We are a small workshop that builds arm prostheses to order, each for one wearer. We want our own myoelectric hand prosthesis for the right arm below the elbow, complete with socket and worn without a glove.

1. About 20 a year. The limb side is shaped for each wearer; the rest stays the same.
2. Two muscle signals open and close the hand. It needs a fingertip grip and a key grip, and must take an 80 mm bottle.
3. Fingertip grip: at least 60 N on a cup and 87 N on thin things. Key grip: at least 25 N. Closing speed at the fingertips: 300 mm/s.
4. A held object stays held if power fails. The wearer can still free it by hand with a flat battery.
5. 5 kg carried in the fingers.
6. The whole prosthesis weighs 900 g at most.
7. Palm no more than 90 mm across the knuckles and 60 mm thick.
8. The hand turns at the wrist by hand and locks at steps of 45° or less. It comes off without tools, but never through a knock. It must also fit the usual M12 x 1.5 wrist stud.
9. 7.4 V supply, eight hours of daily use per charge. Charging is from our 15 V medical adapter, and the arm must be dead while plugged in. Our electrodes measure 27 x 18 x 9.5 mm.
10. It stays on the limb without straps. Expect sweat, dust and splashes.
11. A mid-priced product for its kind, repairable in our workshop.

We have mills, lathes, plastic printers, a laminating bench, thermoforming, sheet metal tools, a paint booth and a casting corner for soft rubbers. Suppliers near us do gear cutting, heat treatment, grinding, laser cutting, springs, anodising, foundry work, injection moulding and circuit boards.

---

**One motor across the palm**

Three needs pull against each other: 87 N of grip, 300 mm/s and 900 g. A flat 22 mm brushless motor with a 44:1 planetary gearbox gives the power and weighs 83 g. Five of them would take 413 g, almost half the allowance. So one motor closes all five digits, and the wearer sets the thumb to fingertip or key grip with the other hand.

Motor, gearbox, backstop and gears make a stack 67 mm long. Laid along the palm it would use nearly all of the 74 mm from wrist to knuckles and need a right-angle gear stage. Laid across, parallel to the knuckle line, it fits the palm's width, and spur gears do the rest.

A 15-tooth pinion drives a 65-tooth wheel, module 0.5. The wheel's shaft carries a crank of 7 mm throw, and a 42.5 mm link pulls a tie pin that stands 15.4 mm from the knuckle line. A plain lever or a screw would give one ratio throughout. The crank changes it: in mid travel its lever on the link is 6.8 mm, and when the pads meet it is 3.3 mm. I get speed on the way and force at the end.

The sums for that axis:
- Torque: 39 mNm x 44 x 0.84 is 1.44 Nm. Backstop drag leaves 1.35 Nm, and 65/15 at 97 % makes at least 5.6 Nm at the crank.
- Speed: 9000 rpm / 44 / 4.33 is 283°/s.
- The tips close by at most 70 mm per radian of crank. That gives 345 mm/s, and 5.6 / 0.070 = 80 N, or about 67 N after joint friction.
- On thin things the shorter lever would give about twice that, so the controller limits the motor current to 87 N.

At 87 N the fingers need about 440 N at the tie pin and the thumb about 410 N through its rod, so I size link and crank for 900 N. The tooth load is 1.35 Nm / 3.75 mm = 360 N on a 5 mm face, some 400 MPa at the root, which calls for hardened steel. Two 695 ball bearings straddle the pinion and take about 190 N each, of 430 N static. The crankshaft runs in a needle bearing close under the crank and a 625 at the far end. The 625 is the tightest bearing, at an estimated 550 N of 670 N.

**Holding a cup on no current**

The motor's continuous torque gives only 1.8 Nm at the crank, about 26 N at the tips before joint friction. Holding a grip at 2.5 A would also empty a 2 Ah battery in 48 minutes. A worm gear would hold, but it wastes power on every stroke. I put a roller backstop between gearbox and pinion. Three pairs of 3 mm rollers wedge between a hub's ramps and a drum. Driven by the motor, dogs push them free; pushed by the fingers, they lock. The faces stand at 7°, so the rollers need a friction of tan 3.5° = 0.06 to hold. Each carries 1.35 / (3 x 0.008) / 0.061 = 920 N, about 2200 MPa on the ramp. Hub and drum are therefore 100Cr6 hardened to 60 HRC and ground.

For a flat battery, the drum is only keyed to the chassis by a sprung pin. A knob at the hand's lower edge pushes the pin 2.4 mm into the drum's waist. The whole backstop then turns and the digits pull open.

**Fingers and thumb**

Jointed fingers would add pins and play in every digit. Each finger is one curved 7075 core, milled and anodised, on a 6 mm tongue with two polymer bushes. A silicone end is cast round its blade. The knuckles travel from 8° to 56°. Index and middle finger are fixed to the tie pin. Ring and little finger have slots and springs: they lead by 5°, meet the object first, then yield up to 15°. Index and middle finger get rubber caps for grip.

The thumb hinges in a carrier that swivels through 76°. A rod from the finger link pushes its tail, so it closes with the fingers in either position. A sprung ball holds the carrier: 42 N x tan 58° x 10.5 mm = 0.7 Nm. A positive lock would hold harder but need another control; I accept a detent that gives way at about 8.5 N sideways at the open thumb's pad.

The grip forces close through one chassis and its gear cover, both milled from 7075. A casting would need a pattern and still need every bore machined, which 20 a year do not repay. The heel, back and palm shells carry no drive forces, so they are printed PETG, 1.5 mm thick and painted.

**A wrist that turns lightly and lets go late**

A 20 mm stainless plug on the hand enters an aluminium body in the socket. A bronze slide drops into the plug's groove, and a 3 mm dowel on it stands in one of twelve parallel-sided notches, so torque cannot lift it out. One button does both jobs. At 2.2 mm and 7 N the hand turns, with 1.5 mm of slide still in the groove. Two preloaded pins then raise the force to 18 N, and at 3.9 mm and 27 N the hand comes off. The button stands 1.2 mm above two guards, so a knock from anything wider than the 15 mm between them stops before anything is freed. A narrow corner can still reach the button, and 27 N would then free the hand. So an M4 stop screw with a 9 mm head (its knurl isn't in the model yet) enters the wrist body from the back and halts the slide at 2.5 mm, with 1.2 mm still in the groove. The slide meets 6 mm² of the screw's end; at 350 MPa the bronze bears 2.1 kN there. The slide's ring round the plug is weaker: 2.1 x 3 mm at its sides, it reaches 350 MPa at about 350 N on the button if the guides don't help it. It may then bend and jam the release, but the tail stays against the screw and in the groove. To take the hand off, the wearer first gives the screw three turns back by hand. The plug screws into the hand's plate by M12 x 1.5; without it, the hand's plate takes another such stud, if that leaves a way for the wires.

**Socket, supply and wiring**

The outer socket is printed PETG, 2.2 mm thick at the rim and 3 mm at the wrist. A carbon laminate would be lighter but needs a former for each wearer. The inner socket is printed too, sealed with lacquer and fitted with a one-way valve, so suction holds it. Three screws, the rim and four ribs locate it.

The 2000 mAh battery sits on the lid of a bulge under the forearm. The socket board carries fuse, main switch and charger, and the charger switches the arm off while plugged in. A four-pole coaxial contact takes supply and both signals through the turning wrist; the bore centres the plug before the contact pin enters. The palm board drives the motor and reads the angles of crank and thumb from two magnets. Supply wires are AWG24, motor phases AWG22.

**Order of assembly**

The gearmotor goes in from above and is screwed on from below; the backstop then follows from below. The main wheel overlaps the pinion's lower bearing, so it passes 4 mm off its axis and then slides into mesh; only then does the crankshaft go through it. After the gear cover come fingers, tie pin and its clip, thumb, palm board, heel and wrist plate. The 92 mm hand lead is plugged in from the open side before the back and palm shells close. The wrist's stop screw goes in last, once the hand sits in the socket. For service, those two shells come off with five screws.

**Against the brief**

- 80 mm bottle: met; the tips part by more than 100 mm.
- Grip: to be tested. Calculated 67 N on a cup; current limits set at 87 N on thin things and 30 N in the key grip.
- Speed: 345 mm/s calculated at the fastest point, less toward both ends of the travel and about half where the pads meet; to be tested under load. The buyer has yet to say whether 300 mm/s means the peak; if it must hold to the end, crank or gear ratio has to change.
- Power failure: held by the backstop by calculation, as greased steel gives a friction of about 0.1 where 0.06 is needed; to be tested. The release knob may need about 30 N under a full grip, to be tested.
- 5 kg: the fingers need 49 N x 46 mm / 15.4 mm = 147 N at the tie pin, well under the grip load, so the drive meets it. The socket must hold 59 N on about 2080 mm² of limb, or 28 kPa if suction works alone; to be tested on the wearer.
- Mass: missed. I estimate about 988 g with the prints solid. The outer socket is the first place to save: it must become a carbon laminate, at the price of a former for each wearer, and a weighed parts list must show where the rest of the 88 g can go. The ribs, screw seats and lid frame inside it have to be worked out as separate parts, glued in. The model doesn't have the laminate yet: it still shows the printed outer socket.
- Palm: met, 81 mm wide and 52 mm thick, or some 56 mm over the thumb's carrier.
- Wrist: met for the 30° steps, the tool-free release and the M12 x 1.5 thread. Met for knocks by calculation while the stop screw is in: a narrow corner between the guards can free the turn, but the slide's tail stays in the groove and the hand stays on. From about 350 N on the button the slide's ring may bend and the release jam, and this is a weak spot: the ring needs thicker sides. A wearer who leaves the screw turned back has only the guards, and this is a weak spot: a stop that returns by itself must replace the screw. Whether the screw stays finger-tight in daily wear is to be tested. How the wires pass another maker's stud has still to be worked out.
- Eight hours: allows 250 mA on average; I expect about 100 mA, to be tested.
- Charging from the 15 V adapter, and lock-out: both fall to the charger circuit, which has to be drawn up and tested.
- Sweat and splashes: to be tested. The knuckles have no seals, and this is a weak spot: they must get some, and the finger springs behind them must be stainless instead of plain spring steel.
- Two muscle signals: electrodes of the given size fit the inner socket if their case has the 1.5 mm flange I drew, which the buyer has yet to confirm; control is to be tested on the wearer.
- Repair: shells and gear cover open with screws, and a puller presses the crankshaft up out of the main wheel; to be tried on the first hand.
- Price: not costed; parts and hours must be priced before release.

design.py (build123d, millimetres) builds the pieces and their assembly, and ends with product, the parts list, where each made piece names the folder of its shop programs. Its other words: bodies: what moves as one, the first standing still; joins: how the copies of a body hold; joints: a tree, each at 0 in the pose drawn; stops: copies that meet at the end of a range; loops: pins that close a linkage; couples: gears, screws, belts and cables; followers: pushed along until they touch; springs: their two ends; order: each copy with the way it comes from, and how far; show: about six seconds of the product at work; stands: false if it is held, hung or bolted down; mounted: what a wall, door or bench holds; yearly: how many are made in a year; spec: the ratings, loads, sizes and flows of such a product; drives: what moves each axis; tools: tool points with their payload; unit: two parts of one bought reducer or screw; harnesses: wires and cables with their ends, holds and runs, cut to length. Part 1 of 3:

FILE: design.py
"""Single-motor myoelectric hand on a below-elbow socket, right side."""
import functools
import math
from bisect import bisect
from collections import namedtuple
from itertools import accumulate

from build123d import *


# ---------------------------------------------------------------- geometry
# kind: drill, ream, tap or flat; sink: diameter of the 90 degree chamfer at the mouth; pitch: if not that of PITCH
Bore = namedtuple("Bore", "at along d depth kind sink pitch", defaults=("drill", 0, 0))
PITCH = {2: 0.4, 2.5: 0.45, 3: 0.5, 4: 0.7, 8: 1, 12: 1.5}
UP, DOWN = (0, 0, 1), (0, 0, -1)
LEAD_IN = 0.3
PRESS = 0.02  # interference of pressed pins


def polar(r, angle, about=(0, 0)):
    return about[0] + r * math.cos(math.radians(angle)), about[1] + r * math.sin(math.radians(angle))


def heading(a, b):
    return math.degrees(math.atan2(b[1] - a[1], b[0] - a[0]))


def lever_angle(pivot, lever, anchor, link, side):
    """Angle of a lever whose end is tied to an anchor by a link."""
    span = math.dist(pivot, anchor)
    return heading(pivot, anchor) + side * math.degrees(math.acos((lever**2 + span**2 - link**2) / (2 * lever * span)))


def point(frame, x=0, y=0, z=0):
    return tuple((frame * Pos(x, y, z)).position)


def way(frame, x=0, y=0, z=1):
    return tuple((Vector(point(frame, x, y, z)) - frame.position).normalized())


def seat(bore, proud=0):
    """Place of a screw or pin in a bore: z points out of it."""
    out = -Vector(bore.along)
    return Plane(Vector(bore.at) + out * proud, z_dir=out).location


# ---------------------------------------------------------------- skeleton
# Hand frame: x from the wrist to the knuckles, y out of the palm, z toward the index side.
HAND = Pos(0, 0, 90.6) * Rot(0, 2, 0) * Rot(0, 0, -35)
DEVIATION = 15
FOREARM = HAND * Rot(0, -DEVIATION, 0)
NOSE = Rot(0, 90 - DEVIATION, 0)  # z along the wrist's axis
WRIST = HAND * NOSE
KNUCKLE = (74, -10)
FLEXION = 35
FINGER_Z = {"index": 47, "middle": 24, "ring": 2, "little": -15}
FINGERS = Pos(*KNUCKLE) * Rot(0, 0, FLEXION)
TIE, TIE_D, TIE_JOURNAL, TIE_SPIGOT = (9, 12.5), 6.8, 5.99, 4.99  # the pin that crosses all four fingers: in ring and little, in link and middle, in the index
LEAD = {"index": 0, "middle": 1.5, "ring": 5, "little": 5}  # the middle pad is level with the index; ring and little meet an object first
YIELD = 15  # ring and little finger may lag so far
TIE_IN = {name: point(Rot(0, 0, -lead), *TIE)[:2] for name, lead in LEAD.items()}

# Drive: gearmotor, backstop and pinion on one axis, main wheel and crank on the next
MODULE, PINION_TEETH, WHEEL_TEETH, SHIFT, BACKLASH = 0.5, 15, 65, 0.3, 0.04
GEARBOX_RATIO = 44
MOTOR_AT = (51, -7)
CRANK_AT = polar(MODULE * (PINION_TEETH + WHEEL_TEETH) / 2, 155, MOTOR_AT)
THROW, LINK_LENGTH = 7, 42.5
CRANK_OPEN, CRANK_TOUCH, CRANK_SHUT = 32, (152, 145), 162  # the pads touch (opposed, lateral) 5 and 7 mm before the end, so that thin things are gripped too
CRANK_STOPS = (CRANK_OPEN - 2, CRANK_SHUT + 2)  # hard stops, just outside the controller's limits
TIE_AT = point(FINGERS, *TIE)[:2]
CRANK_ANGLE = lever_angle(CRANK_AT, THROW, TIE_AT, LINK_LENGTH, 1)
CRANK = Pos(*CRANK_AT) * Rot(0, 0, CRANK_ANGLE)
CRANK_PIN_AT = point(CRANK, THROW)[:2]
LINK = Pos(*CRANK_PIN_AT) * Rot(0, 0, heading(CRANK_PIN_AT, TIE_AT))
MESH = heading(CRANK_AT, MOTOR_AT)
MOTOR = Pos(*MOTOR_AT)
PINION = MOTOR * Rot(0, 0, MESH + 180 + (180 + (MESH - CRANK_ANGLE) * WHEEL_TEETH) / PINION_TEETH)

# Thumb: a carrier swivels about x of SWIVEL; a rod from the link pushes the thumb's tail
SWIVEL_Z = 29
SWIVEL = Pos(35, 12, SWIVEL_Z) * Rot(0, 0, 23)
OPPOSED, SWING = 12, 76
CARRIER = SWIVEL * Rot(OPPOSED, 0, 0)
THUMB_PIVOT, TAIL, TAIL_ANGLE = (0, 14), 16, -137
ROD_STUD, ROD_STUD_Z, ROD_LENGTH = (33, 5), 23.2, 32
STUD_SEEN = point(CARRIER.inverse() * LINK, *ROD_STUD, ROD_STUD_Z)
THUMB = CARRIER * Pos(*THUMB_PIVOT) * Rot(0, 0, lever_angle(THUMB_PIVOT, TAIL, STUD_SEEN[:2], math.sqrt(ROD_LENGTH**2 - STUD_SEEN[2] ** 2), -1) - TAIL_ANGLE)
BALL_AT = polar(TAIL, TAIL_ANGLE)
ROD_BALL, ROD_EYE = Vector(point(THUMB, *BALL_AT)), Vector(point(LINK, *ROD_STUD, ROD_STUD_Z))
ROD = Plane(ROD_BALL, x_dir=Vector(UP).cross(ROD_EYE - ROD_BALL), z_dir=ROD_EYE - ROD_BALL).location

# ---------------------------------------------------------------- skin
# x, lean, y0, y1, z0, z1, middle y, middle z, fullness (back-ulnar, back-radial, palm-radial, palm-ulnar), knuckle humps
HAND_ROWS = (
    (0, DEVIATION, -22.5, 22.5, -22.5, 22.5, 0, 0, 2, 2, 2, 2, 0),
    (8, 10, -22.5, 24, -27, 28, -1, 2, 2.2, 2.2, 2.6, 2.6, 0),
    (16, 5, -22.5, 26, -29, 35.5, -2, 4, 2.7, 2.4, 3, 3.4, 0),
    (25, 0, -23, 27, -29, 41.5, -4, 5, 3, 2.7, 3, 4, 0),
    (38, 0, -23, 28, -27.5, 47.5, -5, 7, 3.5, 3.2, 2.9, 4.2, 0),
    (51, 0, -22.5, 28, -26.5, 52, -6, 10, 4.5, 3.6, 2.6, 4, 0),
    (58, 0, -21.2, 28, -26, 54, -6, 12, 6, 5, 2.6, 3.8, 0.8),
    (65, 0, -18.6, 26, -25, 56, -6, 15, 9, 8, 3, 3.8, 4.2),
    (73, 0, -17.6, 23, -24.5, 56, -6, 16, 11, 10, 4, 4.5, 4.2),
    (82, 0, -15, 19, -24.5, 55.5, -6, 16, 11, 10, 5, 5, 2),
)
HUMP_WIDTH = 6
# Tendon ridges to the index and middle knuckles: x, y of the crest, z, half width
TENDONS = (((24, -21.8, 26.6, 2), (35, -22.7, 29, 2.2), (42, -22.7, 32.5, 2.6), (46.5, -22, 37.5, 3.2), (50, -21, 42, 3), (56, -20.2, 45.5, 2.4), (63, -19.6, 47, 2)),
           ((24, -22.3, 16, 5), (33, -23.5, 16, 5), (42, -23.7, 16.5, 5), (54, -22.9, 19, 5), (61, -22.6, 23, 4), (66, -21.6, 24, 3)))
TENDON_DEPTH = 1.6
SHELL_WALL, SEAM_GAP = 1.5, 0.2
HEEL_SEAM, SIDE_SEAM, WEB_SEAM, PALM_EDGE, LAP, TAB_R = 25, -3, 56, 76.5, 3, 3.3
# What the shells leave open for the fingers, in the fingers' frame
KNUCKLE_WINDOW = [(1, -30, 0), (60, -30, 0), (60, 60, 0), (19, 60, 0), (19, 20, 3), (4.5, 17, 6), (4.5, -5, 5), (1, -8, 3)]
TONGUE_NOTCH = -2.5
HEEL_BEAD = (1.8, 0.6)  # width and height of the raised rim at the heel's seam
PLUG_GAP = (-7, 14)  # the lap is left out over the wrist plug
PALM_RIB, PALM_RIB_T = (66, 8, 50), 3  # from x, and z: it stiffens the edge in front of the thumb
BACK_RIB = (63.6, 65.6, -19, 50)  # x and z: it props the knuckle humps on the chassis
THUMB_WINDOW = (-19.5, (30, 36.5), 11, 5)  # from, to (opposed, lateral) along the swivel, half width, corner

# Forearm frame: x toward the hand. x, lean, half width, z0, z1, middle z, fullness above, below
SOCKET_ROWS = (
    (-175, 12, 36.5, -54, 13, -20.5, 2, 2),
    (-160, 8, 37, -53, 15.5, -18.5, 2, 2),
    (-140, 3, 37.3, -51.5, 19, -16, 2, 2.1),
    (-122, 0, 36.7, -52, 21.7, -14, 2, 2.9),
    (-105, 0, 35.4, -53, 24, -12, 2, 4.4),
    (-85, 0, 33, -52, 26.2, -9.5, 2, 5.2),
    (-66, 0, 30.4, -50.7, 27.5, -7, 2, 6),
    (-58, 0, 29.4, -50.2, 27.4, -6, 2, 6.3),
    (-51, 0, 27.8, -49.7, 25.9, -5, 2, 6.5),
    (-44, 0, 27.5, -49.1, 26.3, -4, 2, 6.5),
    (-36, 0, 26.4, -48.3, 25.3, -3, 2, 6.5),
    (-29, 0, 25.5, -40, 24.6, -2, 2, 3.6),
    (-23, 0, 24.8, -29, 24.2, -1, 2, 2.1),
    (-14, 0, 24, -25, 24, 0, 2, 2),
    (0, 0, 22.5, -22.5, 22.5, 0, 2, 2),
)
SOCKET_WALL = (2.2, 2.2, 2.2, 2.3, 2.4, 2.5, 2.5, 2.6, 2.7, 2.8, 3)  # section by section from the rim; the last holds to the wrist
COLLAR_ROWS = ((-20, 4, 25.7, -28, 25.3, -0.6, 2, 2.05), (-14, 0, 25.2, -26.3, 25.2, 0, 2, 2), (-6.5, 0, 23, -23.5, 23, 0, 2, 2))
COLLAR_LAP, COLLAR_LAP_T = [(-24, 9, 0), (-24, -25, 0), (-15, -25, 0), (-8, -15, 18), (-11, 0.5, 12)], 0.6  # x, z: the slanted overlap on its back
COLLAR_GAP = 13  # the collar is open from end to end on the palm side, where the release button stands
GLUE = 0.1
# The limb face is shaped for each wearer
LINER_ROWS = (
    (-190, 12, 34, -52, 9, -21.5, 2, 2),
    (-175, 12, 34, -51.4, 10.4, -20.5, 2, 2),
    (-162, 8, 34, -50, 11, -19.5, 2, 2),
    (-140, 3, 29, -46, 11.5, -17, 2, 2),
    (-120, 0, 26, -41, 11, -15, 2.2, 2.2),
    (-106, 0, 23.5, -36, 9, -14, 2.2, 2.2),
    (-97, 0, 16.5, -28.5, 3, -13, 2, 2),
    (-93, 0, 9, -22, -4, -13, 2, 2),
)
LINER_WALL = 3
LINER_RIM = [(-167, -56), (-177, -39), (-185, -27), (-187, -8), (-184, 14)]  # x, z: it stands out of the socket at both sides
LINER_LIP, LINER_LIP_T = ((-185.5, -26, 2.5), (-176.5, -39.5, 2.5)), 2.5  # x, z, radius: the wings' lower edges are turned out

# Digits: x along the base, y toward the pad, on the thumb away from it. Rows of the soft end: x, y, heading, half depth, half width
Digit = namedtuple("Digit", "width depth base rows dome facet", defaults=(14,))
DIGITS = {
    "index": Digit(17.5, 16.5, 32, ((32, 0, 0, 8.6, 9), (44, 1, 11, 8.7, 8.9), (55, 4.5, 24, 8.2, 8.6), (66, 10.5, 32, 7.4, 8.3), (76, 16.7, 32, 6.8, 7.7)), 13, 17),
    "middle": Digit(19, 16.5, 38, ((38, 0, 0, 8.6, 9.7), (49, 1.3, 11, 8.7, 9.2), (60, 4.8, 24, 8.2, 8.6), (71, 10.8, 32, 7.4, 8.3), (81, 17, 32, 6.8, 7.7)), 13),
    "ring": Digit(16.5, 16, 32, ((32, 0, 0, 8.3, 8.5), (44, 1, 11, 8.8, 8.8), (56, 4.8, 23, 7.6, 7.9), (68, 11, 30, 7, 7.5), (80, 18, 30, 6.4, 6.9)), 13),
    "little": Digit(14.5, 15, 32, ((32, 0, 0, 7.8, 7.5), (40, 0.8, 11, 7.8, 7.5), (48, 3.2, 22, 7.2, 7.2), (56, 7, 28, 6.8, 7), (64, 11.3, 28, 6.2, 6.5)), 12),
    "thumb": Digit(19, 16.5, 34, ((34, 0, 0, 8.6, 9.8), (44, -0.7, -8, 9, 10.3), (54, -2.8, -15, 8.6, 10.5), (65, -6, -17, 8, 10.5), (76, -9.4, -17, 7.2, 9.8)), 14),
}
TIP_WALL, TIP_STRETCH, TIP_BACK, TIP_SLANT = 0.7, 0.4, 9, 20  # rubber caps, stretched over two fingertips
TONGUE_R, TONGUE_HALF, SHOULDER = 6, 3, (6.2, 10)
LUG_R, BLADE_HALF, BLADE_R, KEY_HOLE = 4.9, 2, (5, 4.8, 3), 4
SPRING_Z, SPRING_ANCHOR = 5.8, (27.5, 2.5)
FINGER_SPRING = dict(wire=0.7, outer=5.4, active_coils=12, free_length=13.6, fitted_length=round(math.dist(TIE_IN["ring"], SPRING_ANCHOR) - TIE_D / 2 - 1, 1))  # its hook is widened for the tie pin
PIN_D, BUSH_D, BUSH_FLANGE, BUSH_PLAY = 5, 6, 0.5, 0.04
THUMB_HALF, THUMB_SHOULDER = 6, (12.5, 16.5)
BALL_D, NECK_D, SOCKET_PLAY = 7, 2.5, 0.06
ROD_FAN, ROD_FAN_FLOOR = (-133, -9), -3.1  # where the rod leaves the thumb's tail
KEEPER_T, KEEPER_SCREW = 1, polar(9.5, TAIL_ANGLE)

# ---------------------------------------------------------------- chassis
FLOOR_Z, DECK_Z, POST_FOOT_Z, GEARBOX_Z, LIGHTENING_Z, TOP_Z, NOSE_Z = -13.5, -12, -1, 3, 5, 8, 14
DRUM_D, DRUM_BORE, DRUM_TOP, DRUM_FLOOR = 22, 16, 0.5, -9
FLANK, NOSE_X, GEAR_CASE_R = 10.5, (-5, 5.6), 18.3
BAR_X, BAR_Z, BAR_R, SLOT_X = 62.3, (-22, 53.5), 5.5, 67.4
SLOTS = [(z - TONGUE_HALF - BUSH_FLANGE - 0.05, z + TONGUE_HALF + BUSH_FLANGE + 0.05) for z in FINGER_Z.values()] + [(31.5, 39.5), (9.5, 16.5)]
CHASSIS_OUTLINE = [
    (NOSE_X[0], -FLANK, 0), (38, -FLANK, 5.5), (43.5, -19.4, 9), (58, -19.4, 9), (BAR_X + 1, KNUCKLE[1] - BAR_R, 3.2), (SLOT_X, KNUCKLE[1] - BAR_R, 0),
    (SLOT_X, KNUCKLE[1] + BAR_R, 0), (BAR_X + 1.7, KNUCKLE[1] + BAR_R, 3.2), (59.9, 1.1, 5.2), (59.9, 9, 5.2), (65.7, 16, 1.5), (62.4, 24, 1), (57.6, 25.8, 0), (53, 24, 0), (48, FLANK, 5.5),
    (22, FLANK, 5.5), (17, 16.5, 3), (10, 14, 3), (7.5, FLANK, 3.2), (NOSE_X[0], FLANK, 0),
]
POST_RELIEF, DECK_CORNERS = (48, 70, 18.5, 30), [(49, 15), (41, -16)]
LIGHTENING = [(15.6, -3.8, 3.2), (25.4, -3.8, 3.2), (25.4, 8.8, 3.2), (15.6, 8.8, 3.2)]
NEAR_POST, FAR_POST, POST_HALF, POST_TOP = (-23.2, -19), (21.7, 25.7), 3.5, 3.5  # along the swivel
NEAR_POST_WIDE = (-11, 7.6, -0.6)  # from, to across, top
FAR_FOOT, FAR_FOOT_TOP = [(FAR_POST[0], POST_HALF, 1), (FAR_POST[0], -4, 1), (29.5, -7.2, 1), (29.5, 0.2, 1), (FAR_POST[1], POST_HALF, 1)], -6  # the far post stands on it, beside the link
TRUNNION_D = 4
CARRIER_BACK, CHEEK, CROWN, NEAR_WEB, FAR_WEB = -5, 2.5, 5.5, (-16.9, -14.2), (18, 21.6)
GUARD_EDGE = 1.5  # the upper cheek keeps fingers from rod and crank, and passes over the rod in the lateral grip
FAR_WEB_EDGE = -0.5  # the far web joins both cheeks; its upper back corner is cut away for the rod
# Thumb detent: the ball sits with 42 N in a hole of a hardened plate, on a flank of 58 degrees; it holds 0.7 Nm, or 8.5 N at the open thumb's pad
DETENT_R, DETENT_ANGLE, DETENT_D, DETENT_X, DETENT_SCREWS = 10.5, -115, 3.8, (NEAR_WEB[0] - 2, NEAR_WEB[0]), [(4, 3.6), (-2.2, 6)]
PLUNGER_D, PLUNGER_PITCH, PLUNGER_LENGTH, PLUNGER_BALL_D = 8, 1.25, 16, 4.5
STOP_D, STOP_R, STOP_ANGLE = 3, 5.8, -35
STOP_PIN = polar(STOP_R, STOP_ANGLE)
CRANK_STOP_D, CRANK_STOP_R, CRANK_STOP_ANGLE = 4, 9.4, 235  # the pin stands in the main wheel's recess
MAGNET, MAGNET_SEAT, THUMB_MAGNET = 3, 0.8, polar(9, -165)  # the palm board reads the crank's angle and the thumb's place from two magnets
# Grip release: a sprung pin keys the backstop's drum to the chassis; pushed in, it stands in the drum's waist, and the digits can be pulled open
RELEASE_D, RELEASE_R, RELEASE_ANGLE, RELEASE_TRAVEL, RELEASE_STEM, RELEASE_DEPTH = 5, 12.3, 68, 2.4, 2.4, 10.5
DRUM_NOTCHES = [polar(RELEASE_R, RELEASE_ANGLE + angle) for angle in range(0, 360, 36)]
RELEASE_AT, KNOB_AT, KNOB_D, KNOB_FACE = polar(RELEASE_R, RELEASE_ANGLE, MOTOR_AT), polar(13.8, RELEASE_ANGLE, MOTOR_AT), 11, -25.8
COVER_SCREWS, COVER_DOWELS, DOWEL_D = [(12, -2.5), (52.5, 11.5), (15, 12.5)], [(12.5, 3.5), (57.2, 11)], 2.5
COVER_EAR_Z, COVER_FLOOR_Z, COVER_ROOM_Z, PINION_BOSS_Z, WHEEL_BOSS_Z, PINION_CASE_R = -16.5, -20.7, -19.5, -24.3, -25.1, 8.3
GEARBOX_D, GEARBOX_PILOT, GEARBOX_LENGTH, MOTOR_LENGTH = 22, 10, 24.5, 14.2
GEARBOX_SCREWS = [polar(8.5, a) for a in (60, 180, 300)]
SHAFT_D, SHAFT_FLAT = 6, 2.5
WRIST_SCREWS = [(x, y) for x in (-9.5, 9.5) for y in (-7, 7)]
SPIGOT_D, SPIGOT = 16, 5
PALM_BOARD = Pos(0, -12, 0) * Rot(90, 0, 0)  # its x and y are the hand's x and z
PALM_BOARD_OUTLINE = [(14, -11, 2), (38, -11, 2), (38, 27, 2), (14, 27, 2)]
PALM_BOARD_HOLES, BOARD_T = [(17, -8), (33, -8)], 1.2
PALM_SCREWS, PALM_BOSS_FLOOR = [(41, -6.5), (41, 2.5)], 3  # x, z
BACK_SCREWS, TAB_SCREW = [(66.5, -9.5), (64.8, -12.7)], (68.6, -6.9)

COVER_TAPS = [Bore((*p, FLOOR_Z), UP, 2.5, 6, "tap") for p in COVER_SCREWS]
GEARBOX_HOLES = [Bore(point(MOTOR, *p, DRUM_TOP), UP, 2.4, 3, "drill", 4.5) for p in GEARBOX_SCREWS]
BACK_TAPS = [Bore((*at, z), along, 2, 4, "tap") for at, z, along in zip(BACK_SCREWS, BAR_Z, (UP, DOWN))]
TAB_TAP = Bore((*TAB_SCREW, BAR_Z[1]), DOWN, 2, 4, "tap")
BOARD_TAPS = [Bore((x, -FLANK, z), (0, 1, 0), 2, 4, "tap") for x, z in PALM_BOARD_HOLES]
PALM_TAPS = [Bore((x, FLANK, z), (0, -1, 0), 2.5, 5.8, "tap") for x, z in PALM_SCREWS]
WRIST_TAPS = [Bore(point(NOSE, *p), way(NOSE), 3, 6.8, "tap") for p in WRIST_SCREWS]
ALONG_SWIVEL = way(SWIVEL, 1, 0, 0)
SWIVEL_HOLES = [
    Bore(point(SWIVEL, NEAR_POST[0]), ALONG_SWIVEL, TRUNNION_D - PRESS, 5.6, "ream", TRUNNION_D + 0.4),
    Bore(point(SWIVEL, FAR_POST[1]), way(SWIVEL, -1, 0, 0), TRUNNION_D - PRESS, 5, "ream", TRUNNION_D + 0.4),
    Bore(point(SWIVEL, NEAR_POST[0], *STOP_PIN), ALONG_SWIVEL, STOP_D - PRESS, 5.6, "ream", STOP_D + 0.4),
    Bore(point(SWIVEL, NEAR_POST[0], *polar(DETENT_R, DETENT_ANGLE)), ALONG_SWIVEL, PLUNGER_D, 7, "tap", pitch=PLUNGER_PITCH),
]
KNUCKLE_PINS = (40, 35)  # a light drive fit, m6 in H7; they stand end to end, and the back shell covers their outer ends
KNUCKLE_HOLES = [Bore((*KNUCKLE, BAR_Z[1]), DOWN, PIN_D, 38, "ream", 5.6), Bore((*KNUCKLE, BAR_Z[0]), UP, PIN_D, 32.5, "ream", 5.6)]
DOWEL_HOLES = [Bore((*p, FLOOR_Z), UP, DOWEL_D - PRESS, 5, "ream", DOWEL_D + 0.6) for p in COVER_DOWELS]
CRANK_STOP_HOLE = Bore((*polar(CRANK_STOP_R, CRANK_STOP_ANGLE, CRANK_AT), FLOOR_Z), UP, CRANK_STOP_D - PRESS, 7.3, "ream", CRANK_STOP_D + 0.6)
RELEASE_BORE = Bore((*RELEASE_AT, FLOOR_Z), UP, RELEASE_D, RELEASE_DEPTH, "flat")
WIRE_WAY = [Bore((0, 0, 0), way(NOSE), 7.5, 13, "flat"), Bore((10.5, -FLANK, 2.5), (0, 1, 0), 8, FLANK, "drill", 9)]

# Bearings: bore, outside, width
PINION_BEARING, WHEEL_BEARING, NEEDLE_BEARING, END_FLOAT = (5, 13, 4), (5, 16, 5), (8, 12, 8), 0.15  # at peak torque 185 N of 430 N static on the pinion's, 550 of 670 on the wheel's
WHEEL_Z, PINION_Z, CRANK_Z, LINK_Z, LINK_BOSS_Z = (-19, -14), (-19.2, -13.8), (8.3, 12.3), (12.5, 17.5), 20.7
PINION_D, WHEEL_D = MODULE * (PINION_TEETH + 2 + 2 * SHIFT), MODULE * (WHEEL_TEETH + 2 - 2 * SHIFT)
WHEEL_SQUARE, HUB_SQUARE, SQUARE_PLAY, CRANK_HUB_R, EYE_R = 6, 4, 0.05, 6, 4.7  # under the wheel a retaining compound that a puller breaks fills the play
WHEEL_RECESS = (7.8, -16.5)  # width, floor
WHEEL_ASIDE = 4  # the wheel passes the pinion's lower bearing so far off its axis and slides into mesh; the crankshaft then goes through it
WHEEL_HOLES = [Bore((*polar(CRANK_STOP_R, CRANK_STOP_ANGLE - sum(CRANK_STOPS) / 2 + a), WHEEL_Z[1]), DOWN, 7, 5) for a in (-120, -30, 30, 120, 180)]
# Backstop: three pairs of rollers wedge between the hub's ramps and the drum, one of each pair either way. The driver's dogs push them out of the wedge
# and against the hub's lugs, which they then drive. The forces cancel; the peak of 1.35 Nm presses the ramps with 2200 MPa, of the 4000 that they bear
HUB_Z, HUB_CORE_R, HUB_LUG, DRIVER_Z, DRIVER_DISC, DRIVER_R, BOSS_R = (-8.9, -4.1), 5.2, 2.2, (-3.9, 0.3), 1.4, 7.8, 4.7
ROLLER_D, ROLLER_LENGTH, ROLLER_ANGLE, WEDGE, DOG_PLAY, LUGS = 3, 5, 31, 7, 2, (0, 120, 240)
ROLLER_R = (DRUM_BORE - ROLLER_D) / 2
ROLLER_AT = polar(ROLLER_R, ROLLER_ANGLE)
RAMP, RAMP_ANGLES = ROLLER_R * math.cos(math.radians(WEDGE)) - ROLLER_D / 2, [lug + side * (ROLLER_ANGLE - WEDGE) for lug in LUGS for side in (-1, 1)]
DOG_ANGLE = 60 - ROLLER_ANGLE - math.degrees(math.asin(ROLLER_D / 2 / ROLLER_R)) - DOG_PLAY
ROLLER_SPRING_R, ROLLER_SPRING = 6.1, dict(wire=0.2, outer=1.6, active_coils=6, free_length=4.5, fitted_length=round(2 * ROLLER_AT[1] - ROLLER_D, 2))
HUB_HOLES = [Bore(point(Rot(0, 0, lug), ROLLER_SPRING_R, HUB_LUG / 2, sum(HUB_Z) / 2), way(Rot(0, 0, lug), 0, -1, 0), 1.7, 3.2) for lug in LUGS]
ROD_END_LENGTH, ROD_THREAD, ROD_EYE_R, ROD_BALL_HALF, ROD_PIN_D = 14, 7, 4.5, ROD_STUD_Z - LINK_BOSS_Z, 3
ROD_GROOVE, CLIP_T = (2.3, 25.8, 26.45), 0.6  # diameter, from, to: for DIN 6799 2.3
ROD_TIP = ROD_LENGTH - ROD_END_LENGTH + ROD_THREAD - 1
LINK_BOSS, LINK_BUSH, TIE_BUSH = [(LINK_LENGTH, 0, LUG_R), (*ROD_STUD, 4)], LINK_Z[1] - LINK_Z[0], (6, 7, 11, 7.5)  # bore, outside, flange, length under it
LINK_BOW = (12.6, 25, 0.9, 9)  # where it passes the gearbox: from, to, inner and outer edge

# Turned sections: (diameter, z) round the outline
JOURNAL, NEEDLE_JOURNAL, NEEDLE_SEAT, SHAFT_WAY, SEAT_GRIP = 5.008, 7.99, 11.96, 9, 0.01  # journals m5 and g6; seats S7 for the needle cup, N7 for the wheel's bearing, H7 for the pinion's
CRANK_JOURNAL, CRANK_EYE = 5, 4.97  # the pin is ground to h7 for its polymer bush; the interference is in the eye
PINION_SECTION = [(0, -23.5), (JOURNAL, -23.5), (JOURNAL, COVER_ROOM_Z), (6.2, COVER_ROOM_Z), (6.2, PINION_Z[0]), (PINION_D, PINION_Z[0]), (PINION_D, PINION_Z[1]),
                  (6.2, PINION_Z[1]), (6.2, FLOOR_Z), (JOURNAL, FLOOR_Z), (JOURNAL, HUB_Z[1]), (0, HUB_Z[1])]
DRUM_SEAT = Bore((*MOTOR_AT, FLOOR_Z), UP, DRUM_D, DRUM_TOP - FLOOR_Z, "flat", DRUM_D + 2 * LEAD_IN)
NEEDLE_BORE = Bore((*CRANK_AT, TOP_Z), DOWN, NEEDLE_SEAT, NEEDLE_BEARING[2], "flat", NEEDLE_SEAT + 2 * LEAD_IN)
WHEEL_SECTION = [(6.2, WHEEL_Z[0]), (WHEEL_D, WHEEL_Z[0]), (WHEEL_D, WHEEL_Z[1]), (6.2, WHEEL_Z[1])]
CRANK_SECTION = [(0, -24.5), (JOURNAL, -24.5), (JOURNAL, COVER_ROOM_Z), (5.9, COVER_ROOM_Z), (5.9, WHEEL_Z[0]), (NEEDLE_JOURNAL, WHEEL_Z[0]), (NEEDLE_JOURNAL, CRANK_Z[0]),
                 (24, CRANK_Z[0]), (24, CRANK_Z[1]), (0, CRANK_Z[1])]
ROD_SECTION = [(0, 0), (NECK_D, 0), (NECK_D, 7), (3, 8), (3, ROD_TIP - 0.4), (2.2, ROD_TIP), (0, ROD_TIP)]
DRUM_LAND, DRUM_WAIST, WAIST_Z = DRUM_D - 0.04, 19.2, (FLOOR_Z + 2, -1.4)
DRUM_SECTION = [(PINION_BEARING[1], FLOOR_Z), (DRUM_LAND, FLOOR_Z), (DRUM_LAND, WAIST_Z[0]), (DRUM_WAIST, WAIST_Z[0]), (DRUM_WAIST, WAIST_Z[1]), (DRUM_LAND, WAIST_Z[1]), (DRUM_LAND, DRUM_TOP - 0.1),
                (DRUM_BORE, DRUM_TOP - 0.1), (DRUM_BORE, DRUM_FLOOR + 0.3), (DRUM_BORE - 0.6, DRUM_FLOOR), (11.4, DRUM_FLOOR), (11.4, FLOOR_Z + PINION_BEARING[2]), (PINION_BEARING[1], FLOOR_Z + PINION_BEARING[2])]
RELEASE_SECTION = [(0, KNOB_FACE + 0.8), (RELEASE_STEM, KNOB_FACE + 0.8), (RELEASE_STEM, FLOOR_Z), (RELEASE_D - 0.1, FLOOR_Z), (RELEASE_D - 0.1, -6), (3.4, -6), (3.4, -12), (0, -12)]
RELEASE_SPRING = dict(wire=0.4, outer=3.1, active_coils=9, free_length=12, fitted_length=FLOOR_Z + RELEASE_DEPTH - RELEASE_SECTION[-1][1])
CRANK_PIN_SECTION = [(0, CRANK_Z[0]), (CRANK_JOURNAL, CRANK_Z[0]), (CRANK_JOURNAL, 17.65), (7.6, 17.65), (7.6, 18.35), (0, 18.35)]
# The tie pin goes in from the little finger's side and is tight only for the last 8 mm, until it stops on the index; its first shoulder bears the link's side thrust
TIE_Z, TIE_RELIEF = (-18.5, LINK_Z[0] - BUSH_FLANGE - 0.1, FINGER_Z["middle"] + TONGUE_HALF, FINGER_Z["index"] - TONGUE_HALF, 52), 5.9
TIE_GROOVE = (3.2, 50.05, 50.7)  # diameter, from, to: for DIN 6799 3.2, which holds the pin on the index's far side against that thrust
TIE_SECTION = [(0, TIE_Z[0]), (TIE_D, TIE_Z[0]), (TIE_D, TIE_Z[1]), (TIE_JOURNAL, TIE_Z[1]), (TIE_JOURNAL, TIE_Z[2]), (TIE_RELIEF, TIE_Z[2] + 1), (TIE_RELIEF, TIE_Z[3]),
               (TIE_SPIGOT, TIE_Z[3]), (TIE_SPIGOT, TIE_GROOVE[1]), TIE_GROOVE[:2], TIE_GROOVE[::2], (TIE_SPIGOT, TIE_GROOVE[2]), (TIE_SPIGOT, TIE_Z[4]), (0, TIE_Z[4])]
ROD_PIN_SECTION = [(0, 11.7), (4.6, 11.7), (4.6, LINK_Z[0]), (ROD_PIN_D, LINK_Z[0]), (ROD_PIN_D, ROD_GROOVE[1]), ROD_GROOVE[:2], ROD_GROOVE[::2], (ROD_PIN_D, ROD_GROOVE[2]), (ROD_PIN_D, 27.4), (0, 27.4)]

# ---------------------------------------------------------------- wrist: z toward the hand, y to the palm side
PLATE_D, PLATE_T, PLATE_GROOVE, BODY_D = 45, 6, (-2.8, -2), 41
COVER_Z, BODY_Z, NUT_PLATE_Z, SLIDE_Z = (-8.3, -6.3), (-20.5, -8.3), (-26.5, -22.5), (-11.45, -8.45)
PLUG_D, GROOVE_D, INDEX_D, STUD_D, NOTCHES = 20, 12.4, 25, 12, 12  # the stud is the prosthetic standard M12 x 1.5, set with threadlocker; its 7 mm of thread outlast its hollow neck
LOCK_D, LOCK_R, NOTCH_D = 3, 12, 3.03  # the dowel stands between the parallel flanks of its notch, so no torque lifts it out
WIRE_BORE, GROOVE_Z, STUD_Z = 6, (-11.55, -8.35), -2.9
GUIDE_Z, NOSE_TIP, COAX_LENGTH, COAX_REACH = -22, -30.5, 10, 7  # the bore has centred the plug 3 mm before the contact pin enters
CUP_D, CUP_Z = 24, (NOSE_TIP - 4, NOSE_TIP - 0.5)
PLATE_SECTION = [(STUD_D + 0.4, -PLATE_T), (PLATE_D - 2, -PLATE_T), (PLATE_D, 1 - PLATE_T), (PLATE_D, PLATE_GROOVE[0]), (PLATE_D - 1, PLATE_GROOVE[0]), (PLATE_D - 1, PLATE_GROOVE[1]),
                 (PLATE_D, PLATE_GROOVE[1]), (PLATE_D, -1), (PLATE_D - 2, 0), (SPIGOT_D - 0.04, 0), (SPIGOT_D - 0.04, SPIGOT), (STUD_D, SPIGOT), (STUD_D, STUD_Z), (STUD_D + 0.4, STUD_Z)]
INSERT_SECTION = [(10, NOSE_TIP), (11.6, NOSE_TIP), (16.4, GUIDE_Z - 5), (PLUG_D - 0.04, GUIDE_Z), (PLUG_D - 0.04, GROOVE_Z[0]), (GROOVE_D, GROOVE_Z[0]), (GROOVE_D, GROOVE_Z[1]),
                  (INDEX_D, GROOVE_Z[1]), (INDEX_D, -PLATE_T), (9.8, -PLATE_T), (9.8, -4), (STUD_D, STUD_Z), (STUD_D, SPIGOT - 1.1), (9.8, SPIGOT), (WIRE_BORE, SPIGOT),
                  (WIRE_BORE, -13), (9, -14.5), (9, NOSE_TIP + COAX_LENGTH), (10, NOSE_TIP + COAX_LENGTH)]
COAX_D, COAX_PIN_D, COAX_THREAD, COAX_FLOAT = 9.9, 5, 8, 0.15  # the socket's sprung contacts leave the pin that much room all round, so it carries no load
BODY_SECTION = [(COAX_THREAD, CUP_Z[0]), (CUP_D, CUP_Z[0]), (CUP_D, BODY_Z[0]), (BODY_D - 0.06, BODY_Z[0]), (BODY_D - 0.06, BODY_Z[1]), (PLUG_D, BODY_Z[1]), (PLUG_D, CUP_Z[1]), (COAX_THREAD, CUP_Z[1])]
RING_D, RING_Z, RING_GROOVE = 44, (NUT_PLATE_Z[1], -14), (-20, -17)
RING_SECTION = [(37.5, RING_Z[0]), (RING_D, RING_Z[0]), (RING_D, RING_GROOVE[0]), (RING_D - 1, RING_GROOVE[0]), (RING_D - 1, RING_GROOVE[1]), (RING_D, RING_GROOVE[1]), (RING_D, RING_Z[1]),
                (BODY_D, RING_Z[1]), (BODY_D, BODY_Z[0]), (37.5, BODY_Z[0])]
BODY_SCREWS = [(x, y) for x in (-13, 13) for y in (-11.2, 11.2)]
HEEL_SCREWS, HEEL_FLOOR = [(0, -17), (0, 17)], 2
PLATE_HOLES = [Bore((*p, -PLATE_T), UP, 3.4, PLATE_T, "drill", 6.8) for p in WRIST_SCREWS] + [Bore((*p, -PLATE_T), UP, 2.4, PLATE_T, "drill", 4.5) for p in HEEL_SCREWS]
# A light press (7 N) frees the turn and ends on two preloaded step pins, with 1.5 mm of the slide still in the groove. They give way at 18 N; the hand comes off at 27 N
BUTTON_TRAVEL, BUTTON_FREES, SLIDE_PLAY, SLIDE_WAY_Z = 3.9, 2.2, 0.02, -11.55
SLIDE_HALF, TAIL_HALF, STEM_HALF, EAR_X, EAR_Y = 12.3, 3.6, 4, 17.6, (5, 7.8)
SLIDE_Y = (-15, -7.2, 16.3, 27.4)  # tail, spring seats, bow, end
SLIDE_WINDOW, SLIDE_SPRING_X, SLIDE_SPRING_Y = PLUG_D + 0.4, 5.9, -17.4
SLIDE_OUTLINE = [(TAIL_HALF, SLIDE_Y[0], 1), (TAIL_HALF, SLIDE_Y[1], 0.85), (9.4, SLIDE_Y[1], 1), (SLIDE_HALF, -4.3, 1), (SLIDE_HALF, EAR_Y[0], 0.85), (EAR_X, EAR_Y[0], 0.9), (EAR_X, EAR_Y[1], 0.9),
                 (SLIDE_HALF, EAR_Y[1], 0.85), (9, 13.2, 8), (STEM_HALF, SLIDE_Y[2], 0.85), (STEM_HALF, SLIDE_Y[3], 0.5)]
STEP_X, STEP_Y, STEP_HALF, STEP_NOSE = 15.8, (-7.6, -0.4, EAR_Y[0] - BUTTON_TRAVEL), 2.3, 1.6  # the pocket's two ends, and the far side of its wall
SLIDE_WAY = [(TAIL_HALF + 0.3, -19.1, 0.85), (TAIL_HALF + 0.3, SLIDE_SPRING_Y, 0.3), (8.2, SLIDE_SPRING_Y, 0.85), (8.2, -11.3, 0.3), (9.5, -11.3, 0.85), (SLIDE_HALF + SLIDE_PLAY, -8.4, 0.85),
             (SLIDE_HALF + SLIDE_PLAY, STEP_Y[2], 0.9), (EAR_X + 0.3, STEP_Y[2], 0.85), (EAR_X + 0.3, EAR_Y[1], 0.85), (SLIDE_HALF + 0.3, EAR_Y[1], 0.9), (9.2, 13.4, 8),
             (STEM_HALF + SLIDE_PLAY, SLIDE_Y[2] + 0.3, 0.9), (STEM_HALF + SLIDE_PLAY, BODY_D, 0)]
SLIDE_SPRING = dict(wire=0.35, outer=2.8, active_coils=12, free_length=12.9, fitted_length=round(SLIDE_Y[1] - SLIDE_SPRING_Y, 1))
STEP_HEAD, STEP_TIP = STEP_Y[1] - 0.8, EAR_Y[0] - BUTTON_FREES
STEP_SECTION = [(0, STEP_HEAD - 2.5), (2, STEP_HEAD - 2.5), (2, STEP_HEAD), (3.1, STEP_HEAD), (3.1, STEP_Y[1]), (STEP_NOSE, STEP_Y[1]), (STEP_NOSE, STEP_TIP), (0, STEP_TIP)]
STEP_SPRING = dict(wire=0.4, outer=2.9, active_coils=7, free_length=9, fitted_length=round(STEP_HEAD - STEP_Y[0], 1))
BUTTON_Y, GUARD = (24.6, 28.6), [(7.5, 18, 0), (17.5, 14, 0), (10.5, 27.4, 1.5), (7.5, 27.4, 1)]  # a knock ends on the collar's two guards before anything is freed
# A corner that reaches between the guards ends on the wrist stop, a screw behind the slide's tail: the hand turns, but comes off only with the screw three turns back
TURN_TRAVEL, WRIST_STOP_Z, WRIST_STOP_D, WRIST_STOP_STEM = 2.5, -11, 4, 5
WRIST_STOP_TAP = Bore((0, -BODY_D / 2, WRIST_STOP_Z), (0, 1, 0), WRIST_STOP_D, 3.2, "tap")
WRIST_STOP_TIP = TURN_TRAVEL - SLIDE_Y[0] - BODY_D / 2
WRIST_STOP_SECTION = [(0, WRIST_STOP_TIP), (WRIST_STOP_D, WRIST_STOP_TIP), (WRIST_STOP_D, 0), (WRIST_STOP_STEM, 0), (WRIST_STOP_STEM, 5.9), (9, 5.9), (9, 8.9), (0, 8.9)]

# ---------------------------------------------------------------- fittings of the socket, in the forearm frame
LID = Pos(-72, 0, -49.2) * Rot(0, -4, 0)
LID_SIZE, LID_T, HATCH, HATCH_FRAME, LID_SCREW_X = (70, 42, 8), 2.5, (54, 38, 2), 5, 30.8
BATTERY, VOLTS = (50, 34, 20.5), 7.4
RIM_SCREW_R, RIM_INSERT_R = 36, 33.4
# The lowest seat leans with the inner socket's taper, so that this comes in from below and clears the rim
RIM_SCREWS = [Pos(-165, 0, -19) * Rot(angle, 0, 0) * Pos(0, 0, z + RIM_INSERT_R) * Rot(0, lean, 0) * Pos(0, 0, -RIM_INSERT_R)
              for angle, z, lean in ((108, 0, 0), (-45, -1.9, 0), (-135, -1.1, 4))]
RIBS, RIB_X, RIB_T = [Pos(0, 0, -15) * Rot(side * 45, 0, 0) for side in (1, -1)], (-159, -101), 4  # they and the rim seat the inner socket, so that the screws take no bending
VALVE, VALVE_D, VALVE_Z = Pos(-110, 0, -14) * Rot(-22, 0, 0), 8, (22, 26.5, 36)  # the inner socket is airtight and holds on the limb by suction
ELECTRODES = [Pos(-122, 0, -15) * Rot(side * 90, 0, 0) * Pos(0, 0, 21.3) * Rot(0, 8, 0) for side in (1, -1)]
ELECTRODE, ELECTRODE_FLANGE, FLANGE_Z, ELECTRODE_SQUEEZE = (27, 18, 9.5), 1.5, (0.5, 1.5), 0.25
SOCKET_BOARD = Pos(-62, 0, 9) * Rot(180, 0, 0)
SOCKET_BOARD_OUTLINE = [(-19, -16, 2), (19, -16, 2), (19, 16, 2), (-19, 16, 2)]
SOCKET_BOARD_HOLES = [(-6, -12.5), (6, 12.5)]
PANEL = Pos(-57, 27, -20) * Rot(0, 0, -7) * Rot(-90, 0, 0)  # flat for button and charge socket
PANEL_PITCH, PANEL_D, PANEL_T = 16, 15, 2.5


# ---------------------------------------------------------------- outlines and features
def rounded(corners):
    """A polygon of (x, y, radius) corners."""
    spots, edges, ends = [Vector(x, y) for x, y, _ in corners], [], []
    for k, p in enumerate(spots):
        a, b, r = (spots[k - 1] - p).normalized(), (spots[(k + 1) % len(spots)] - p).normalized(), corners[k][2]
        half = math.radians(a.get_angle(b)) / 2
        ends.append((p + a * (r / math.tan(half)), p + b * (r / math.tan(half))))
        if r:
            edges.append(Edge.make_three_point_arc(ends[k][0], p + (a + b).normalized() * (r / math.sin(half) - r), ends[k][1]))
    edges += [Edge.make_line(ends[k - 1][1], e[0]) for k, e in enumerate(ends) if (ends[k - 1][1] - e[0]).length > 1e-6]
    return Face(Wire(edges))


def both_sides(half):
    return half + [(-x, y, r) for x, y, r in half[::-1]]


def oblong(x0, x1, y0, y1, r=0):
    return rounded([(x0, y0, r), (x1, y0, r), (x1, y1, r), (x0, y1, r)])


def centred(length, width, r=0):
    return oblong(-length / 2, length / 2, -width / 2, width / 2, r)


def disc(d, at=(0, 0)):
    return Pos(*at) * Face(Wire.make_circle(d / 2))


def belt(*wheels):
    """The outline of a belt laid anticlockwise round (x, y, radius) wheels; one of negative radius presses it in."""
    runs, edges = [], []
    for a, b in zip(wheels, wheels[1:] + wheels[:1]):
        angle = heading(a, b) - math.degrees(math.acos((a[2] - b[2]) / math.dist(a[:2], b[:2])))
        runs.append((polar(a[2], angle, a), polar(b[2], angle, b), angle))
    for k, wheel in enumerate(wheels):
        wrap = (runs[k][2] - runs[k - 1][2]) % math.copysign(360, wheel[2])
        edges += [Edge.make_three_point_arc(runs[k - 1][1], polar(wheel[2], runs[k][2] - wrap / 2, wheel), runs[k][0]), Edge.make_line(*runs[k][:2])]
    return Face(Wire(edges))


def sector(r, angle):
    """A slice of a disc, that angle to each side of +x."""
    rim = [polar(r, a) for a in (-angle, 0, angle)]
    return Face(Wire([Edge.make_line((0, 0), rim[0]), Edge.make_three_point_arc(*rim), Edge.make_line(rim[2], (0, 0))]))


def arc_slot(r, start, end, width):
    """A slot round the origin, between two angles."""
    with BuildSketch(mode=Mode.PRIVATE) as slot:
        SlotArc(Edge.make_three_point_arc(*(polar(r, angle) for angle in (start, (start + end) / 2, end))), width)
    return slot.sketch


def broken(section):
    """A turned section as (radius, z), with its square outside corners chamfered."""
    spots, out = [Vector(d / 2, z) for d, z in section], []
    for k, p in enumerate(spots):
        a, b = spots[k - 1] - p, spots[(k + 1) % len(spots)] - p
        square = p.X > 0 and abs(a.dot(b)) < 1e-9 and b.cross(a).Z > 0 and min(a.length, b.length) > 2.2 * LEAD_IN
        out += [p + a.normalized() * LEAD_IN, p + b.normalized() * LEAD_IN] if square else [p]
    return [(p.X, p.Y) for p in out]


def gear(teeth, shift):
    """Involute teeth of 20 degrees, the first on +x."""
    pitch, pressure = MODULE * teeth / 2, math.radians(20)
    base, root, tip = pitch * math.cos(pressure), pitch + MODULE * (shift - 1.25), pitch + MODULE * (shift + 1)
    involute = lambda r: math.tan(math.acos(base / r)) - math.acos(base / r)
    half = lambda r: math.degrees((MODULE * (math.pi / 2 + 2 * shift * math.tan(pressure)) - BACKLASH) / (2 * pitch) + involute(pitch) - involute(max(r, base)))
    foot, edges = max(base, root), []
    for angle in (360 * k / teeth for k in range(teeth)):
        for side in (-1, 1):
            edges.append(Edge.make_three_point_arc(*(polar(r, angle + side * half(r)) for r in (foot, (foot + tip) / 2, tip))))
            if foot > root:
                edges.append(Edge.make_line(*(polar(r, angle + side * half(r)) for r in (root, foot))))
        edges.append(Edge.make_three_point_arc(*(polar(tip, angle + side * half(tip)) for side in (-1, 0, 1))))
        edges.append(Edge.make_three_point_arc(*(polar(root, angle + a) for a in (half(root), 180 / teeth, 360 / teeth - half(root)))))
    return Face(Wire(edges))


def pad(face, z0, z1, at=Pos(), mode=Mode.ADD):
    """Extrudes an outline from z0 to z1 of the frame at."""
    return extrude(at * Pos(0, 0, z0) * face, amount=z1 - z0, dir=way(at), mode=mode)


def pocket(face, z0, z1, at=Pos()):
    return pad(face, z0, z1, at, Mode.SUBTRACT)


def spin(outline, at=Pos(), mode=Mode.ADD):
    """Revolves an outline of (radius, z) about z of the frame at."""
    return revolve(at * Face(Wire.make_polygon([(r, 0, z) for r, z in outline])), Axis(at.position, way(at)), mode=mode)


def pitch_of(bore):
    return bore.pitch or PITCH.get(bore.d)


def drill_of(bore):
    """Diameter and full depth of the drill that opens a bore."""
    if bore.kind == "tap":
        return round(bore.d - pitch_of(bore), 2 if bore.d < 3 else 1), bore.depth + 1.6 * pitch_of(bore)
    return (round(bore.d - 0.2, 1), bore.depth + 0.6) if bore.kind == "ream" else (bore.d, bore.depth)


def drill(bores):
    for bore in bores:
        (d, depth), r, sink = drill_of(bore), bore.d / 2, max(bore.sink, bore.d) / 2
        outline = [(0, 0), (sink, 0), (r, r - sink), (r, -bore.depth), (d / 2, -bore.depth), (d / 2, -depth), (0, -depth - 0.3 * d * (bore.kind != "flat"))]
        spin(list(dict.fromkeys(outline)), seat(bore), Mode.SUBTRACT)


ACROSS_X, ACROSS_Y = Plane.YZ.location, Plane.XZ.location  # outlines in (y, z) along +x, and in (x, z) along -y


# ---------------------------------------------------------------- lofted skins
def even(rows, count):
    """Rows at even steps, on curves that pass through the given ones and never overshoot them."""
    steps = [math.hypot(b[0] - a[0], b[3] - a[3]) for a, b in zip(rows, rows[1:])]
    rates = [[(v - u) / h for u, v in zip(a, b)] for a, b, h in zip(rows, rows[1:], steps)]
    slopes = [rates[0], *([2 * p * q / (p + q) if p * q > 0 else 0 for p, q in zip(a, b)] for a, b in zip(rates, rates[1:])), rates[-1]]
    starts, out = [0, *accumulate(steps)], []
    for s in (starts[-1] * i / (count - 1) for i in range(count)):
        k = min(bisect(starts, s), len(steps)) - 1
        t, h = (s - starts[k]) / steps[k], steps[k]
        out.append([(1 + 2 * t) * (1 - t) ** 2 * a + t * (1 - t) ** 2 * h * p + t * t * (3 - 2 * t) * b + t * t * (t - 1) * h * q for a, b, p, q in zip(rows[k], rows[k + 1], slopes[k], slopes[k + 1])])
    return out

def quarter(a, b, n, count):
    """Evenly spaced points of a superellipse from (a, 0) to (0, b)."""
    turns = [(math.cos(k * math.pi / 240), math.sin(k * math.pi / 240)) for k in range(121)]
    fine = [complex(a * c, b * s) / (abs(c) ** n + s**n) ** (1 / n) for c, s in turns]
    run = [0, *accumulate(abs(q - p) for p, q in zip(fine, fine[1:]))]
    spots = [(min(bisect(run, s := run[-1] * k / count), 120) - 1, s) for k in range(count + 1)]
    return [fine[i] + (fine[i + 1] - fine[i]) * (s - run[i]) / (run[i + 1] - run[i]) for i, s in spots]


def ring(count, x, lean, y0, y1, z0, z1, y, z, back_low, back_high, palm_high, palm_low, hump):
    """Points round one section, starting on the palm side."""
    spots = (quarter(y1 - y, z1 - z, palm_high, count)[:-1] + quarter(y0 - y, z1 - z, back_high, count)[:0:-1]
             + quarter(y0 - y, z0 - z, back_low, count)[:-1] + quarter(y1 - y, z0 - z, palm_low, count)[:0:-1])
    swell = lambda p: hump * max(p.real / (y0 - y), 0) ** 2 * sum(math.exp(-(((z + p.imag - f) / HUMP_WIDTH) ** 2)) for f in FINGER_Z.values())
    up = Vector(-math.sin(math.radians(lean)), 0, math.cos(math.radians(lean)))
    return [Vector(x, y + p.real - swell(p), z) + up * p.imag for p in spots]


def inside(rings, wall):
    """The same sections, a wall's thickness further in; a wall that changes is given for each."""
    out, walls = [], wall if isinstance(wall, tuple) else (wall,)
    for k, spots in enumerate(rings):
        before, after, n, wall = rings[max(k - 1, 0)], rings[min(k + 1, len(rings) - 1)], len(spots), walls[min(k, len(walls) - 1)]
        normal = (spots[n // 3] - spots[0]).cross(spots[2 * n // 3] - spots[0]).normalized()
        ways = [normal.cross(spots[(i + 1) % n] - spots[i - 1]).normalized() for i in range(n)]
        out.append([p + w * (wall * min(math.hypot(1, (b - a).dot(w) / (b - a).dot(normal)), 2)) for p, w, a, b in zip(spots, ways, before, after)])
    return out


def lofted(rings):
    return Solid.make_loft([Wire([Edge.make_spline(spots, periodic=True, parameters=list(range(len(spots) + 1)))]) for spots in rings])


@functools.cache
def hand_body(wall=0):
    return lofted(inside([ring(14, *row) for row in even(HAND_ROWS, 22)], wall))


def tendon(rows):
    turns = [polar(1, 30 * k) for k in range(12)]
    return lofted([[(x, y + TENDON_DEPTH * (1 + c), z + half * s) for c, s in turns] for x, y, z, half in even(rows, 14)])


@functools.cache
def arm_body(rows, wall=0):
    rings = [ring(8, x, lean, -w, w, z0, z1, 0, z, below, above, above, below, 0) for x, lean, w, z0, z1, z, above, below in even(rows, 3 * len(rows))]
    return lofted(inside(rings, wall))


def tip_frame(name):
    """At the root of a digit's dome, z along it and x to the pad."""
    x, y, angle = DIGITS[name].rows[-1][:3]
    return Plane((x, y), x_dir=polar(1, angle + 90), z_dir=polar(1, angle)).location


@functools.cache
def soft_body(name, more=0, about_tip=False):
    """The soft end of a digit, from its base to its domed tip."""
    digit = DIGITS[name]
    rows = [(x, y, angle, a + more, b + more) for x, y, angle, a, b in even(digit.rows, 18)]
    x, y, angle, a, b = rows[-1]
    rows += [(*polar((digit.dome + more) * math.sin(t), angle, (x, y)), angle, a * math.cos(t), b * math.cos(t)) for t in map(math.radians, range(12, 85, 12))]
    frame = tip_frame(name).inverse() if about_tip else Pos()
    turns = [polar(1, 90 + 22.5 * k) for k in range(16)]
    return lofted([[point(frame, *polar(a * c, angle + 90, (x, y)), b * s) for c, s in turns] for x, y, angle, a, b in rows])


def open_for_digits():
    pocket(rounded(KNUCKLE_WINDOW), -40, 70, FINGERS)
    start, ends, half, corner = THUMB_WINDOW
    for angle, end in zip((0, SWING), ends):
        pocket(oblong(start, end, -half, half, corner), 0, 50, CARRIER * Rot(angle - 90, 0, 0))
    pocket(rounded([(0.5, 0.4, 0), (*polar(60, -2), 0), (*polar(60, SWING + 2), 0)]), start, ends[0], CARRIER * ACROSS_X)


def make_heel_shell():
    with BuildPart() as lap:
        add(hand_body(SHELL_WALL / 2))
        pad(centred(200, 200), HEEL_SEAM - LAP, HEEL_SEAM - SEAM_GAP, ACROSS_X, Mode.INTERSECT)
        add(hand_body(SHELL_WALL + SEAM_GAP))
        add(hand_body(2 * SHELL_WALL), mode=Mode.SUBTRACT)
        pad(oblong(-40, 40, -11, 24), HEEL_SEAM - LAP, HEEL_SEAM + LAP, ACROSS_X, Mode.INTERSECT)
        pocket(oblong(0, 40, -40, 0), *PLUG_GAP)
    with BuildPart() as shell:
        add(hand_body(-HEEL_BEAD[1]))
        pad(centred(200, 200), HEEL_SEAM - HEEL_BEAD[0], HEEL_SEAM + LAP, ACROSS_X, Mode.INTERSECT)
        add(hand_body())
        add(hand_body(SHELL_WALL), mode=Mode.SUBTRACT)
        split(bisect_by=Plane.YZ.offset(HEEL_SEAM), keep=Keep.BOTTOM)
        add(lap.part)
        open_for_digits()
        pad(disc(PLATE_D - 0.6), 0, HEEL_FLOOR / 2, NOSE)
        for at in HEEL_SCREWS:
            pad(disc(7, at), 0, 5, NOSE)
            pocket(disc(3, at), 0, 5, NOSE)
        pocket(centred(30, 2 * FLANK + 0.8, 0.5), -1, 6, NOSE)
    return shell.part


def back_zone(more=0):
    """What belongs to the back shell, and not to the palm shell."""
    with BuildPart() as zone:
        pad(oblong(HEEL_SEAM + SEAM_GAP - more, 100, -40, SIDE_SEAM + more), -40, 70)
        pad(oblong(HEEL_SEAM + SEAM_GAP - more, WEB_SEAM + more, SIDE_SEAM, 12), 38, 70)
        pocket(belt((*TAB_SCREW, TAB_R + SEAM_GAP - more), (TAB_SCREW[0], 0, TAB_R + SEAM_GAP - more)), 38, 70)
        pad(oblong(KNOB_AT[0] - KNOB_D / 2 - 2 - more, KNOB_AT[0] + KNOB_D / 2 + 2 + more, SIDE_SEAM, KNOB_AT[1] + more), -40, -20)
    return zone.part


def open_for_knob():
    pocket(disc(KNOB_D + 0.8, KNOB_AT), -40, -20)


def screw_seat(tap):
    pad(disc(2 * TAB_R - 0.2), 0.05, 1.9, seat(tap))
    pocket(disc(2 * TAB_R + 0.6), -2, 0.05, seat(tap))
    spin([(0, 0), (1.2, 0), (1.2, 0.9), (2.3, 2), (2.3, 5), (0, 5)], seat(tap), Mode.SUBTRACT)


def make_back_shell():
    with BuildPart() as rib:
        pad(oblong(*BACK_RIB[:2], -40, KNUCKLE[1] - BAR_R - SEAM_GAP), *BACK_RIB[2:])
        add(hand_body(SHELL_WALL / 2), mode=Mode.INTERSECT)
    with BuildPart() as shell:
        add(hand_body())
        for rows in TENDONS:
            add(tendon(rows))
        add(hand_body(SHELL_WALL), mode=Mode.SUBTRACT)
        add(back_zone(), mode=Mode.INTERSECT)
        add(rib.part)
        pocket(disc(PINION_BEARING[1] + 3, MOTOR_AT), PINION_BOSS_Z - SEAM_GAP, COVER_FLOOR_Z)
        open_for_knob()
        open_for_digits()
        for z in FINGER_Z.values():
            pocket(oblong(TONGUE_NOTCH, 10, z - TONGUE_HALF - 1, z + TONGUE_HALF + 1, 1.5), 0, 20, FINGERS * ACROSS_Y)
        for tap in BACK_TAPS:
            screw_seat(tap)
    return shell.part


def make_palm_shell():
    (x, low), (_, high) = PALM_SCREWS
    with BuildPart() as boss:
        pad(oblong(PALM_RIB[0], PALM_EDGE, FLANK, 40), *PALM_RIB[1:])
        add(Pos(0, -PALM_RIB_T) * hand_body(SHELL_WALL), mode=Mode.SUBTRACT)
        open_for_digits()
        pad(belt((x, low, 3.7), (x, high, 3.7)), -40, -FLANK, ACROSS_Y)
        add(hand_body(SHELL_WALL / 2), mode=Mode.INTERSECT)
    with BuildPart() as shell:
        add(hand_body())
        add(hand_body(SHELL_WALL), mode=Mode.SUBTRACT)
        split(bisect_by=Plane.YZ.offset(HEEL_SEAM + SEAM_GAP))
        add(back_zone(SEAM_GAP), mode=Mode.SUBTRACT)
        open_for_knob()
        open_for_digits()
        pocket(oblong(PALM_EDGE, 100, 8, 40), -40, 70)
        pocket(oblong(PALM_EDGE - SHELL_WALL, 100, 8, 40), -40, PALM_RIB[1])
        screw_seat(TAB_TAP)
        add(boss.part)
        for tap in PALM_TAPS:
            spin([(0, 0), (1.45, 0), (1.45, PALM_BOSS_FLOOR), (2.55, PALM_BOSS_FLOOR), (2.55, 30), (0, 30)], seat(tap), Mode.SUBTRACT)
    return shell.part


# ---------------------------------------------------------------- socket
def socket_body(wall=0):
    return arm_body(SOCKET_ROWS, wall).split(Plane.YZ.offset(RING_Z[1]), Keep.BOTTOM)
